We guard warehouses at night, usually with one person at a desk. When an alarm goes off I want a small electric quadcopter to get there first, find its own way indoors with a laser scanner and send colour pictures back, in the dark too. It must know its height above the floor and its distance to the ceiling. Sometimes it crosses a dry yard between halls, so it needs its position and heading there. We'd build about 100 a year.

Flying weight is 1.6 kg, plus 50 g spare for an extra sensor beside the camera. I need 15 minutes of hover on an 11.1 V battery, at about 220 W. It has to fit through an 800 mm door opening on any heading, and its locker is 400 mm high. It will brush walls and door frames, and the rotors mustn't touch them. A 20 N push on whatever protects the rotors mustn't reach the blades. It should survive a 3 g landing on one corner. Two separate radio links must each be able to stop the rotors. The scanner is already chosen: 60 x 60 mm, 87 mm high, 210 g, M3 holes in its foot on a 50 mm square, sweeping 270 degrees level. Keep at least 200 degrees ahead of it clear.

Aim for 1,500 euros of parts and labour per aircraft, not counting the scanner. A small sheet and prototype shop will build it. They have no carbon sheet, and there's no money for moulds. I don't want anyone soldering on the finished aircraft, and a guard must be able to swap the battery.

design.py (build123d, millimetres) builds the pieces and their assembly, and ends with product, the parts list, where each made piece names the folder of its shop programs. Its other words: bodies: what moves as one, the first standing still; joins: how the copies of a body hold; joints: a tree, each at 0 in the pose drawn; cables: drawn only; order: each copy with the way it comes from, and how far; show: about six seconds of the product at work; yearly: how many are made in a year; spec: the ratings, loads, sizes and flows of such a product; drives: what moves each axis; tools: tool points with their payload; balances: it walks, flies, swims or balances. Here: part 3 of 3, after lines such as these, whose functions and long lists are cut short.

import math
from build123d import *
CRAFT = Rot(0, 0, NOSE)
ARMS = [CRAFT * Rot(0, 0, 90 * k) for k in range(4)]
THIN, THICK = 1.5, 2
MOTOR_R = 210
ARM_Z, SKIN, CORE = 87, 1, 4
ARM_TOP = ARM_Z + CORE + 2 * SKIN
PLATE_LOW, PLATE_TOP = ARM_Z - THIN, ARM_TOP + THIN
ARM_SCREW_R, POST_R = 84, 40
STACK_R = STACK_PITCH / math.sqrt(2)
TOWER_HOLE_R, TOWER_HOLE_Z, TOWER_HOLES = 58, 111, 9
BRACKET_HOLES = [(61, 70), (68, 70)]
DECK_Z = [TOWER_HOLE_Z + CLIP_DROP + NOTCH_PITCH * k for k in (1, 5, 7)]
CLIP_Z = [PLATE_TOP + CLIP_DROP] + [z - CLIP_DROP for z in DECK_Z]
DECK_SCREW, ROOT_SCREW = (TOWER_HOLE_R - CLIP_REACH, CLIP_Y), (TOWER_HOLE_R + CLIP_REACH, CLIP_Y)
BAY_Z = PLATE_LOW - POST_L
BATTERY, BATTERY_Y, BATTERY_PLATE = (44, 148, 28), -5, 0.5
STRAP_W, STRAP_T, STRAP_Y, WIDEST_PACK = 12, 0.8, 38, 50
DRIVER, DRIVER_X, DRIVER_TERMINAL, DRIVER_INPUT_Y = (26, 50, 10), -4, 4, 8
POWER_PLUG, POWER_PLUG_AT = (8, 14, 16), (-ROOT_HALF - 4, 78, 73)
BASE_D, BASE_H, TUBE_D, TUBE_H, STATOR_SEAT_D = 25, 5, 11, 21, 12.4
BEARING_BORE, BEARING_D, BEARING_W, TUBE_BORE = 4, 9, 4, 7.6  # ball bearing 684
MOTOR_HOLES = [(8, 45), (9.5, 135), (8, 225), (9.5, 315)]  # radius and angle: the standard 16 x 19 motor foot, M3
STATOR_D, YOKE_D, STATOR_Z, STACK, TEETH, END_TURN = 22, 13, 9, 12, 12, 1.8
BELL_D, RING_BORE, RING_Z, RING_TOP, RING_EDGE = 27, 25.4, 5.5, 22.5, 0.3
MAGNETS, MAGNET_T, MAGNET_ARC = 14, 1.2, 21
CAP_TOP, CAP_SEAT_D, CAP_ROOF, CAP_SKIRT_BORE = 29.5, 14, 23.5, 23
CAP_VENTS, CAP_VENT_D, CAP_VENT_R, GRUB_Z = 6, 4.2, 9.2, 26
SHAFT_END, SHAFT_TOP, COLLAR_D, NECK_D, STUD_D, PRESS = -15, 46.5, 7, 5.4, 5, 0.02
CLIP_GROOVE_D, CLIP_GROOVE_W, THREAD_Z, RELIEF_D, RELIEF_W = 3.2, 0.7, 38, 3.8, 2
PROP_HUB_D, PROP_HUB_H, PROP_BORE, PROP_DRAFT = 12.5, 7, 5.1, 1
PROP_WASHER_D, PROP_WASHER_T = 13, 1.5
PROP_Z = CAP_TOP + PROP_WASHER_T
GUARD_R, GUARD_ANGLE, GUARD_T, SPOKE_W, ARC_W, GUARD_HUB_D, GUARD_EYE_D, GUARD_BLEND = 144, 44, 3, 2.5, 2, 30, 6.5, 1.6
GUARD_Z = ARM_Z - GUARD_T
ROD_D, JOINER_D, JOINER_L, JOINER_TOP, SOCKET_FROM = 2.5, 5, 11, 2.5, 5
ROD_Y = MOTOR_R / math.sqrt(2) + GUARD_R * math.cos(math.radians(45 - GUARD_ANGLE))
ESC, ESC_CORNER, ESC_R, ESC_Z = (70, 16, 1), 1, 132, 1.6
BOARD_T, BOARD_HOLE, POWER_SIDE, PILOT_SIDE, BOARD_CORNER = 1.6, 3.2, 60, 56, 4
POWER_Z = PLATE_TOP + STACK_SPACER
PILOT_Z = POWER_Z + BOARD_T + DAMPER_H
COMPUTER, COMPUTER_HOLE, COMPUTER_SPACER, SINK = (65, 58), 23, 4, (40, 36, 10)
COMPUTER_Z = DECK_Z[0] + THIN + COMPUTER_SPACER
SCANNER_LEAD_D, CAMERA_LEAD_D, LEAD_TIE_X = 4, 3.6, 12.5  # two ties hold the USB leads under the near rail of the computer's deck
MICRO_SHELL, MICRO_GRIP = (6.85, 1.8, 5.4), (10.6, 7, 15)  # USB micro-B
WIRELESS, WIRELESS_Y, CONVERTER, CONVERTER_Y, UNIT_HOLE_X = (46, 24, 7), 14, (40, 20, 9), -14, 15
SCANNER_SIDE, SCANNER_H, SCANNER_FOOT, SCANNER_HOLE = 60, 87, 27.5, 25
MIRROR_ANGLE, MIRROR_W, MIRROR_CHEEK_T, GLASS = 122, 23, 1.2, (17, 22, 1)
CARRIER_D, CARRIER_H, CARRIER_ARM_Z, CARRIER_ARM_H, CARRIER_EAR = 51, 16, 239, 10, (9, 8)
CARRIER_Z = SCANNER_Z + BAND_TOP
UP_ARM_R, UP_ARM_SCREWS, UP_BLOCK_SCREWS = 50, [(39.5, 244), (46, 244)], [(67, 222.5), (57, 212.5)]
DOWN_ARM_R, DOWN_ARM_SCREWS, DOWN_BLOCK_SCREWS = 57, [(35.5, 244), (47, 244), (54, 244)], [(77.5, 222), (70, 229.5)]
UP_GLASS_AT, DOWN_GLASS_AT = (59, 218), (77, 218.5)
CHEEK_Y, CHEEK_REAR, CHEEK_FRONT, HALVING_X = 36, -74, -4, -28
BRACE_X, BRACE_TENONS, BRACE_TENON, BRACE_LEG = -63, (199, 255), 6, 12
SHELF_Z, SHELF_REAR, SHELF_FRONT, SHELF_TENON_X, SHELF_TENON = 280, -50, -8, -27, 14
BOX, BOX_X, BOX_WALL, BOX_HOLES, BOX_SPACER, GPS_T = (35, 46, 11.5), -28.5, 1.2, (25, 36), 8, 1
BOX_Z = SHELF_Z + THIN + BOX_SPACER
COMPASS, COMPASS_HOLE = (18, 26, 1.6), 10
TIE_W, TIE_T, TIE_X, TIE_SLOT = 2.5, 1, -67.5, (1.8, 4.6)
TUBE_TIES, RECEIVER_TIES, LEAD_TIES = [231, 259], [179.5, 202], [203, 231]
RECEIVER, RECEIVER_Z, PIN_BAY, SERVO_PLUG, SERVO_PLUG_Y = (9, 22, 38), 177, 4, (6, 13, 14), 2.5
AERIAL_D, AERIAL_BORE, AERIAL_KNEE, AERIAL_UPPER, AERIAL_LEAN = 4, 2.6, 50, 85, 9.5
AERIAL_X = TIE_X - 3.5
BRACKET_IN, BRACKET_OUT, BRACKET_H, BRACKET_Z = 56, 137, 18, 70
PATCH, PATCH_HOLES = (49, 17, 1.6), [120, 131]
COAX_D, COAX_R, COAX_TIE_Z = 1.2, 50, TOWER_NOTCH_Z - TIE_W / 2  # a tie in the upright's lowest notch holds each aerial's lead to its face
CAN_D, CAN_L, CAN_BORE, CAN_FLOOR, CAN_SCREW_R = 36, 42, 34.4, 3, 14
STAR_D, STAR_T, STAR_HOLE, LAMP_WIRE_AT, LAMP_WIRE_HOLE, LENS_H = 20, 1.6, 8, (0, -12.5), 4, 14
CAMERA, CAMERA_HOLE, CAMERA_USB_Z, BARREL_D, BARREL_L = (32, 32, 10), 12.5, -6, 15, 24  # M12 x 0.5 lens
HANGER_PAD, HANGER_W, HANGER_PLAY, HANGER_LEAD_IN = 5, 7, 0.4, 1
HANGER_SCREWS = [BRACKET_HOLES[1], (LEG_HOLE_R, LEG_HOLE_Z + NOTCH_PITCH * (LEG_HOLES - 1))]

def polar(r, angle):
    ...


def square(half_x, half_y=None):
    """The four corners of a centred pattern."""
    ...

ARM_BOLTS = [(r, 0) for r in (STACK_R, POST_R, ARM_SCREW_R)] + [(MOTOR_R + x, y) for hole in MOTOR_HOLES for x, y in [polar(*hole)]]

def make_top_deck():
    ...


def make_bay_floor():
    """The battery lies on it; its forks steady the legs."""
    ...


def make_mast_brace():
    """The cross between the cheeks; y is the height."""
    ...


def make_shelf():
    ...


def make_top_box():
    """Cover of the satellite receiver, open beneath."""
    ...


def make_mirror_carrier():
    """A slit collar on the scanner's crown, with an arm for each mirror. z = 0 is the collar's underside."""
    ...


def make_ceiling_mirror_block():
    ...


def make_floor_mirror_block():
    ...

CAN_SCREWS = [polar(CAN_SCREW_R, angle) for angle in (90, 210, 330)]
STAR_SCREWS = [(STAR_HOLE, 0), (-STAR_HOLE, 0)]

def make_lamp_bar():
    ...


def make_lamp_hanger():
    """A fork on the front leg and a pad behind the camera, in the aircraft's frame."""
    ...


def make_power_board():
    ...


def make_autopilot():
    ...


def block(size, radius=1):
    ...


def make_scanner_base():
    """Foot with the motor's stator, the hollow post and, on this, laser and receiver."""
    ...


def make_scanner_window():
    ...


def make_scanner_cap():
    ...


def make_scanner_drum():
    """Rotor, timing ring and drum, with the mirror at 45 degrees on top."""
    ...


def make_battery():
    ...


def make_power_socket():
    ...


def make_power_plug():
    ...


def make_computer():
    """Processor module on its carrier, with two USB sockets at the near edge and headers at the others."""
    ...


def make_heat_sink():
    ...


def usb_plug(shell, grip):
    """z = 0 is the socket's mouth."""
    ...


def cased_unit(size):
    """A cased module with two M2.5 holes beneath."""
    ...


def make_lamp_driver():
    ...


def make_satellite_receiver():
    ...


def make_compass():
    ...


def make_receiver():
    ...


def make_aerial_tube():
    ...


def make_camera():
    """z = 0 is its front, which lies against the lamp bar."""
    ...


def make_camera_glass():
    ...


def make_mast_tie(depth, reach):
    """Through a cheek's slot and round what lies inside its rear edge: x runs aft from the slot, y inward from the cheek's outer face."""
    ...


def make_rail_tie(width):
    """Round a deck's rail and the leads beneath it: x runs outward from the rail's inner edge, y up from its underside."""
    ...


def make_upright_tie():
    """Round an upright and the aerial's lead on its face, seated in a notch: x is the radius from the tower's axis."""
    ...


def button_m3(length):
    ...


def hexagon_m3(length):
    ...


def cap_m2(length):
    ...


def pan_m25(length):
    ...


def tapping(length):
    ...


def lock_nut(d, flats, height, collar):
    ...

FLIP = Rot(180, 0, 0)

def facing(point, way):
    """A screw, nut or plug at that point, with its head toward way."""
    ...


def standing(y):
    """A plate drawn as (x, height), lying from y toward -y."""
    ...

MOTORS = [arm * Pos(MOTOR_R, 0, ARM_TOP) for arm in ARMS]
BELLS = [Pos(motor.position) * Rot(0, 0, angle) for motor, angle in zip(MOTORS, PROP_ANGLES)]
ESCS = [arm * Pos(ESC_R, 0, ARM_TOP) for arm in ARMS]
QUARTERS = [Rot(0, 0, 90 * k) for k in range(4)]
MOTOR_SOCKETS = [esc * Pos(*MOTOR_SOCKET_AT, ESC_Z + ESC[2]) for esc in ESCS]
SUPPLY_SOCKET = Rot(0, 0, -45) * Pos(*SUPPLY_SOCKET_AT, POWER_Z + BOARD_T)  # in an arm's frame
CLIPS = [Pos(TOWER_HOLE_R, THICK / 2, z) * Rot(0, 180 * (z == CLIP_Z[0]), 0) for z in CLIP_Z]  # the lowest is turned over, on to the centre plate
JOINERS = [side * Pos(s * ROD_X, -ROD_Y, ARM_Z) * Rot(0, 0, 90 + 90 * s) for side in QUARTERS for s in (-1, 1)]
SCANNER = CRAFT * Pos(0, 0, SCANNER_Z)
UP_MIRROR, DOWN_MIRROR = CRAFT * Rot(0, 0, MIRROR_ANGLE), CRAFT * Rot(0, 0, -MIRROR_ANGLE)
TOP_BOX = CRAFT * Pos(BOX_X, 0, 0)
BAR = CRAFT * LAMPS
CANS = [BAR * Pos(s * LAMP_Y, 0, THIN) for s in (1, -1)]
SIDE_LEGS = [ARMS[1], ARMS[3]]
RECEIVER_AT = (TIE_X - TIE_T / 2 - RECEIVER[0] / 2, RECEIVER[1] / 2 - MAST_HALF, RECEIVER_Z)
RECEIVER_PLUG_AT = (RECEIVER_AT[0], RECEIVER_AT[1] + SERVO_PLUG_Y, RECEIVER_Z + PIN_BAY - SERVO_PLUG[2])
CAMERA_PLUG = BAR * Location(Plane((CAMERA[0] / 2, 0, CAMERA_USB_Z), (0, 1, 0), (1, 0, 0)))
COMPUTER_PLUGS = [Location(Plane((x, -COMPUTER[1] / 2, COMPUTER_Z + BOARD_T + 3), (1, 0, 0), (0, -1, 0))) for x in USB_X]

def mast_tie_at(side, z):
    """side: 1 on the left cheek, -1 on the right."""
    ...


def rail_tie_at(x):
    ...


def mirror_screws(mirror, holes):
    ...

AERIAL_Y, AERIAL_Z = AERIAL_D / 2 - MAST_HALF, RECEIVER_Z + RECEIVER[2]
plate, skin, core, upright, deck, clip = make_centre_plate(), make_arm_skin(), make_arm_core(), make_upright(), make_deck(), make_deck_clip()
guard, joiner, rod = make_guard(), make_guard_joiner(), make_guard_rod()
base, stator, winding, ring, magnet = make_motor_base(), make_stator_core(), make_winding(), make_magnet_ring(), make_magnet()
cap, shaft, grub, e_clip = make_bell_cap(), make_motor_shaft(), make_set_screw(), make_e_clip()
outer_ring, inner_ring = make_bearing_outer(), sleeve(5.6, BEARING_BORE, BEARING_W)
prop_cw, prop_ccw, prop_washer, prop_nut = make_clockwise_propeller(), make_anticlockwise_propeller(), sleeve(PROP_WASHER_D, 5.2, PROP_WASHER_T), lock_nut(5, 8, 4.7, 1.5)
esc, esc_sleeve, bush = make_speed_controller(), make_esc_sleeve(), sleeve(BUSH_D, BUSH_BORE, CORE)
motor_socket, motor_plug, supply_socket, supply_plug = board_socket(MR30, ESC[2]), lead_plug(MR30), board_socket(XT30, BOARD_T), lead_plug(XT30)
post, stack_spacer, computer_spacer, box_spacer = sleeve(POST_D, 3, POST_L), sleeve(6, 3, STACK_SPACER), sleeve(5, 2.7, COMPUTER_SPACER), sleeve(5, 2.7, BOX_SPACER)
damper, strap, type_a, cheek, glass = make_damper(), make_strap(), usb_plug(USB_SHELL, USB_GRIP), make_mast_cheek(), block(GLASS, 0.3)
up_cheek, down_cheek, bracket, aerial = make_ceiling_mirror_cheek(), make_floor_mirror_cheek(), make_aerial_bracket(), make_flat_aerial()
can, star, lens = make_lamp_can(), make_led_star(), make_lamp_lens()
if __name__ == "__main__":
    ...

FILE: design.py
    mast_tie, receiver_tie = make_mast_tie(TIE_X - TIE_T / 2 - CHEEK_REAR, AERIAL_D), make_mast_tie(RECEIVER[0], RECEIVER[1])
    upright_tie = make_upright_tie()
    m3x14, m3x12, m3x6, m3x5, m25x12, m25x8, m25x6, m25x5 = button_m3(14), button_m3(12), button_m3(6), hexagon_m3(5), pan_m25(12), pan_m25(8), pan_m25(6), pan_m25(5)
    m2x12, m2x10, m2x8, m2x4, tap6, tap16 = cap_m2(12), cap_m2(10), cap_m2(8), cap_m2(4), tapping(6.5), tapping(16)
    m3_nut, m25_nut, m2_nut = lock_nut(3, 5.5, 2.4, 1.6), lock_nut(2.5, 5, 2, 0.75), lock_nut(2, 4, 1.6, 0.6)
    box_holes, aerial_y = square(BOX_HOLES[0] / 2, BOX_HOLES[1] / 2), -THICK / 2 - THIN
    assembly = Compound(children=[
        *[CRAFT * Pos(0, 0, z) * plate for z in (PLATE_LOW, ARM_TOP)],  # Centre plate
        *[arm * Pos(0, 0, z) * skin for arm in ARMS for z in (ARM_Z, ARM_TOP - SKIN)],  # Arm skin
        *[arm * Pos(0, 0, ARM_Z + SKIN) * core for arm in ARMS],  # Arm core
        *[arm * Pos(x, y, ARM_Z + SKIN) * bush for arm in ARMS for x, y in ARM_BOLTS],  # Core bush
        *[arm * Pos(ARM_SCREW_R, 0, PLATE_TOP) * m3x14 for arm in ARMS],  # Arm screw
        *[arm * Pos(ARM_SCREW_R, 0, PLATE_LOW) * FLIP * m3_nut for arm in ARMS],  # Arm nut
        *[arm * standing(THICK / 2) * upright for arm in ARMS],  # Upright
        *[arm * place * clip for place in CLIPS for arm in ARMS],  # Deck clip
        *[arm * facing((TOWER_HOLE_R, -THICK / 2, z), (0, -1, 0)) * tap6 for z in CLIP_Z for arm in ARMS],  # Clip screw
        *[arm * Pos(*ROOT_SCREW, PLATE_LOW) * FLIP * tap16 for arm in ARMS],  # Root screw
        *[arm * Pos(*DECK_SCREW, z + THIN) * tap6 for z in DECK_Z for arm in ARMS],  # Deck screw
        *[Pos(0, 0, z) * deck for z in DECK_Z[:2]],  # Deck
        CRAFT * Pos(0, 0, DECK_Z[2]) * make_top_deck(),  # Top deck-1
        *[arm * Pos(POST_R, 0, BAY_Z) * post for arm in ARMS],  # Bay post
        *[arm * Pos(POST_R, 0, PLATE_TOP) * m3x14 for arm in ARMS],  # Post screw
        Pos(0, 0, BAY_Z - THIN) * make_bay_floor(),  # Bay floor-1
        *[arm * Pos(POST_R, 0, BAY_Z - THIN) * FLIP * m3x6 for arm in ARMS],  # Floor screw
        Pos(0, BATTERY_Y, BAY_Z) * make_battery(),  # Battery-1
        Pos(0, BATTERY_Y, BAY_Z) * block((BATTERY[0] - 1, BATTERY[1] - 2, BATTERY_PLATE)),  # Battery plate-1
        *[Pos(0, 0, BAY_Z) * standing(y) * strap for y in (-STRAP_Y, STRAP_Y)],  # Battery strap
        CRAFT * Pos(POWER_PLUG_AT) * make_power_socket(),  # Battery socket-1
        CRAFT * Pos(POWER_PLUG_AT) * Pos(0, 0, POWER_PLUG[2]) * make_power_plug(),  # Battery plug-1
        Pos(DRIVER_X, 0, BAY_Z - THIN - DRIVER[2]) * make_lamp_driver(),  # Lamp driver-1
        *[motor * base for motor in MOTORS],  # Motor base
        *[motor * Pos(0, 0, STATOR_Z) * stator for motor in MOTORS],  # Stator core
        *[motor * Pos(0, 0, STATOR_Z) * winding for motor in MOTORS],  # Stator winding
        *[motor * Pos(0, 0, z) * outer_ring for motor in MOTORS for z in (0, TUBE_H - BEARING_W)],  # Bearing outer ring
        *[bell * Pos(0, 0, z) * inner_ring for bell in BELLS for z in (0, TUBE_H - BEARING_W)],  # Bearing inner ring
        *[bell * shaft for bell in BELLS],  # Motor shaft
        *[bell * cap for bell in BELLS],  # Bell cap
        *[bell * facing((STUD_D / 2 + PRESS / 2 + 5, 0, GRUB_Z), (1, 0, 0)) * grub for bell in BELLS],  # Set screw
        *[bell * Pos(0, 0, RING_Z) * ring for bell in BELLS],  # Magnet ring
        *[bell * Pos(0, 0, STATOR_Z) * Rot(0, 0, 360 * k / MAGNETS) * magnet for bell in BELLS for k in range(MAGNETS)],  # Magnet
        *[bell * Pos(0, 0, -CLIP_GROOVE_W + 0.05) * e_clip for bell in BELLS],  # Shaft clip
        *[bell * Pos(0, 0, PROP_Z) * prop_cw for bell in BELLS[0::2]],  # Clockwise propeller
        *[bell * Pos(0, 0, PROP_Z) * prop_ccw for bell in BELLS[1::2]],  # Anticlockwise propeller
        *[bell * Pos(0, 0, z) * prop_washer for z in (CAP_TOP, PROP_Z + PROP_HUB_H) for bell in BELLS],  # Propeller washer
        *[bell * Pos(0, 0, PROP_Z + PROP_HUB_H + PROP_WASHER_T) * prop_nut for bell in BELLS],  # Propeller nut
        *[arm * Pos(MOTOR_R, 0, GUARD_Z) * guard for arm in ARMS],  # Guard
        *[arm * Pos(MOTOR_R, 0, GUARD_Z) * Pos(*polar(*hole)) * FLIP * m3x14 for arm in ARMS for hole in MOTOR_HOLES],  # Motor screw
        *[side * Pos(0, -ROD_Y, ARM_Z - GUARD_T / 2) * rod for side in QUARTERS],  # Guard rod
        *[place * joiner for place in JOINERS],  # Guard joiner
        *[place * Pos(0, 0, JOINER_TOP) * m2x10 for place in JOINERS],  # Joiner screw
        *[place * Pos(0, 0, -GUARD_T) * FLIP * m2_nut for place in JOINERS],  # Joiner nut
        *[place * Pos(0, 0, ESC_Z) * esc for place in ESCS],  # Speed controller
        *[place * esc_sleeve for place in ESCS],  # Controller sleeve
        *[place * motor_socket for place in MOTOR_SOCKETS],  # Motor socket
        *[place * motor_plug for place in MOTOR_SOCKETS],  # Motor plug
        *[arm * Pos(STACK_R, 0, PLATE_TOP) * stack_spacer for arm in ARMS],  # Stack spacer
        *[arm * Pos(STACK_R, 0, PLATE_LOW) * FLIP * m3x12 for arm in ARMS],  # Stack screw
        Pos(0, 0, POWER_Z) * make_power_board(),  # Power board-1
        *[arm * SUPPLY_SOCKET * supply_socket for arm in ARMS],  # Supply socket
        *[arm * SUPPLY_SOCKET * supply_plug for arm in ARMS],  # Supply plug
        *[arm * Pos(STACK_R, 0, POWER_Z + BOARD_T) * damper for arm in ARMS],  # Damper
        Pos(0, 0, PILOT_Z) * make_autopilot(),  # Autopilot-1
        *[arm * Pos(STACK_R, 0, PILOT_Z + BOARD_T) * m3x5 for arm in ARMS],  # Autopilot screw
        *[Pos(x, y, DECK_Z[0] + THIN) * computer_spacer for x, y in square(COMPUTER_HOLE)],  # Computer spacer
        Pos(0, 0, COMPUTER_Z) * make_computer(),  # Computer-1
        Pos(0, 2, COMPUTER_Z + BOARD_T + 3) * make_heat_sink(),  # Computer heat sink-1
        *[Pos(x, y, COMPUTER_Z + BOARD_T) * m25x12 for x, y in square(COMPUTER_HOLE)],  # Computer screw
        *[Pos(x, y, DECK_Z[0]) * FLIP * m25_nut for x, y in square(COMPUTER_HOLE)],  # Computer nut
        COMPUTER_PLUGS[0] * type_a,  # Scanner plug-1
        COMPUTER_PLUGS[1] * type_a,  # Camera plug-1
        rail_tie_at(LEAD_TIE_X) * make_rail_tie(SCANNER_LEAD_D),  # Scanner lead tie-1
        rail_tie_at(-LEAD_TIE_X) * make_rail_tie(SCANNER_LEAD_D + CAMERA_LEAD_D),  # Camera lead tie-1
        CAMERA_PLUG * usb_plug(MICRO_SHELL, MICRO_GRIP),  # Micro plug-1
        Pos(0, WIRELESS_Y, DECK_Z[1] + THIN) * cased_unit(WIRELESS),  # Wireless unit-1
        Pos(0, CONVERTER_Y, DECK_Z[1] + THIN) * cased_unit(CONVERTER),  # Converter-1
        *[Pos(x, y, DECK_Z[1]) * FLIP * m25x6 for x, y in square(UNIT_HOLE_X, WIRELESS_Y)],  # Unit screw

        SCANNER * make_scanner_base(),  # Scanner base-1
        SCANNER * make_scanner_window(),  # Scanner window-1
        SCANNER * make_scanner_cap(),  # Scanner cap-1
        SCANNER * make_scanner_drum(),  # Scanner drum-1
        *[CRAFT * Pos(x, y, DECK_Z[2]) * FLIP * m3x6 for x, y in square(SCANNER_HOLE)],  # Scanner screw
        CRAFT * Pos(0, 0, CARRIER_Z) * make_mirror_carrier(),  # Mirror carrier-1
        CRAFT * facing(((CARRIER_D + CARRIER_EAR[0]) / 2, CARRIER_EAR[1] / 2, CARRIER_Z + CARRIER_H / 2), (0, 1, 0)) * m2x12,  # Collar screw-1
        CRAFT * facing(((CARRIER_D + CARRIER_EAR[0]) / 2, -CARRIER_EAR[1] / 2, CARRIER_Z + CARRIER_H / 2), (0, -1, 0)) * m2_nut,  # Collar nut-1
        *[UP_MIRROR * standing(y) * up_cheek for y in (MIRROR_W / 2 + MIRROR_CHEEK_T, -MIRROR_W / 2)],  # Ceiling mirror cheek
        *[DOWN_MIRROR * standing(y) * down_cheek for y in (MIRROR_W / 2 + MIRROR_CHEEK_T, -MIRROR_W / 2)],  # Floor mirror cheek
        UP_MIRROR * standing(MIRROR_W / 2) * make_ceiling_mirror_block(),  # Ceiling mirror block-1
        DOWN_MIRROR * standing(MIRROR_W / 2) * make_floor_mirror_block(),  # Floor mirror block-1
        UP_MIRROR * Pos(UP_GLASS_AT[0], 0, UP_GLASS_AT[1]) * Rot(0, -45, 0) * glass,  # Mirror-1
        DOWN_MIRROR * Pos(DOWN_GLASS_AT[0], 0, DOWN_GLASS_AT[1]) * Rot(0, -135, 0) * glass,  # Mirror-2
        *[place * tap6 for place in mirror_screws(UP_MIRROR, UP_ARM_SCREWS + UP_BLOCK_SCREWS) + mirror_screws(DOWN_MIRROR, DOWN_ARM_SCREWS + DOWN_BLOCK_SCREWS)],  # Mirror screw
        *[CRAFT * standing(s * CHEEK_Y + THIN / 2) * cheek for s in (1, -1)],  # Mast cheek
        CRAFT * Location(Plane.YZ.offset(BRACE_X - THIN / 2)) * make_mast_brace(),  # Mast brace-1
        CRAFT * Pos(0, 0, SHELF_Z) * make_shelf(),  # Shelf-1
        *[TOP_BOX * Pos(x, y, SHELF_Z + THIN) * box_spacer for x, y in box_holes],  # Box spacer
        TOP_BOX * Pos(0, 0, BOX_Z) * make_satellite_receiver(),  # Satellite receiver-1
        TOP_BOX * Pos(0, 0, BOX_Z) * make_top_box(),  # Top box-1
        *[TOP_BOX * Pos(x, y, SHELF_Z) * FLIP * tap16 for x, y in box_holes],  # Box screw
        TOP_BOX * Pos(0, 0, SHELF_Z - COMPASS[2]) * make_compass(),  # Compass-1
        *[TOP_BOX * Pos(0, s * COMPASS_HOLE, SHELF_Z - COMPASS[2]) * FLIP * m2x8 for s in (1, -1)],  # Compass screw
        *[TOP_BOX * Pos(0, s * COMPASS_HOLE, SHELF_Z + THIN) * m2_nut for s in (1, -1)],  # Compass nut
        CRAFT * Pos(RECEIVER_AT) * make_receiver(),  # Radio receiver-1
        CRAFT * Pos(RECEIVER_PLUG_AT) * block(SERVO_PLUG, 0.5),  # Receiver plug-1
        CRAFT * Pos(AERIAL_X, AERIAL_Y, AERIAL_Z) * make_aerial_tube(),  # Aerial tube-1
        *[mast_tie_at(-1, z) * receiver_tie for z in RECEIVER_TIES],  # Receiver tie
        *[mast_tie_at(side, z) * mast_tie for side, heights in ((-1, TUBE_TIES), (1, LEAD_TIES)) for z in heights],  # Mast tie
        *[leg * standing(-THICK / 2) * bracket for leg in SIDE_LEGS],  # Aerial bracket
        *[leg * facing((r, aerial_y, z), (0, -1, 0)) * m2x8 for leg in SIDE_LEGS for r, z in BRACKET_HOLES],  # Bracket screw
        *[leg * facing((r, THICK / 2, z), (0, 1, 0)) * m2_nut for leg in SIDE_LEGS for r, z in BRACKET_HOLES],  # Bracket nut
        *[leg * standing(aerial_y) * aerial for leg in SIDE_LEGS],  # Flat aerial
        *[leg * facing((r, aerial_y - PATCH[2], BRACKET_Z), (0, -1, 0)) * m25x8 for leg in SIDE_LEGS for r in PATCH_HOLES],  # Aerial screw
        *[leg * facing((r, -THICK / 2, BRACKET_Z), (0, 1, 0)) * m25_nut for leg in SIDE_LEGS for r in PATCH_HOLES],  # Aerial nut
        *[leg * Pos(0, 0, COAX_TIE_Z) * upright_tie for leg in SIDE_LEGS],  # Aerial lead tie
        CRAFT * make_lamp_hanger(),  # Lamp hanger-1
        *[CRAFT * facing((r, HANGER_W / 2, z), (0, 1, 0)) * m2x12 for r, z in HANGER_SCREWS],  # Hanger screw
        *[CRAFT * facing((r, -HANGER_W / 2, z), (0, -1, 0)) * m2_nut for r, z in HANGER_SCREWS],  # Hanger nut
        BAR * make_lamp_bar(),  # Lamp bar-1
        BAR * make_camera(),  # Camera-1
        BAR * Pos(0, 0, BARREL_L - 1.5) * make_camera_glass(),  # Camera glass-1
        *[BAR * Pos(x, y, THIN) * tap16 for x, y in square(CAMERA_HOLE)],  # Camera screw
        *[place * can for place in CANS],  # Lamp can
        *[place * Pos(x, y, -THIN) * FLIP * m25x5 for place in CANS for x, y in CAN_SCREWS],  # Can screw
        *[place * Pos(0, 0, CAN_FLOOR) * star for place in CANS],  # LED
        *[place * Pos(x, y, CAN_FLOOR + STAR_T) * m2x4 for place in CANS for x, y in STAR_SCREWS],  # LED screw
        *[place * Pos(0, 0, CAN_FLOOR + STAR_T) * lens for place in CANS],  # Lamp lens
    ])
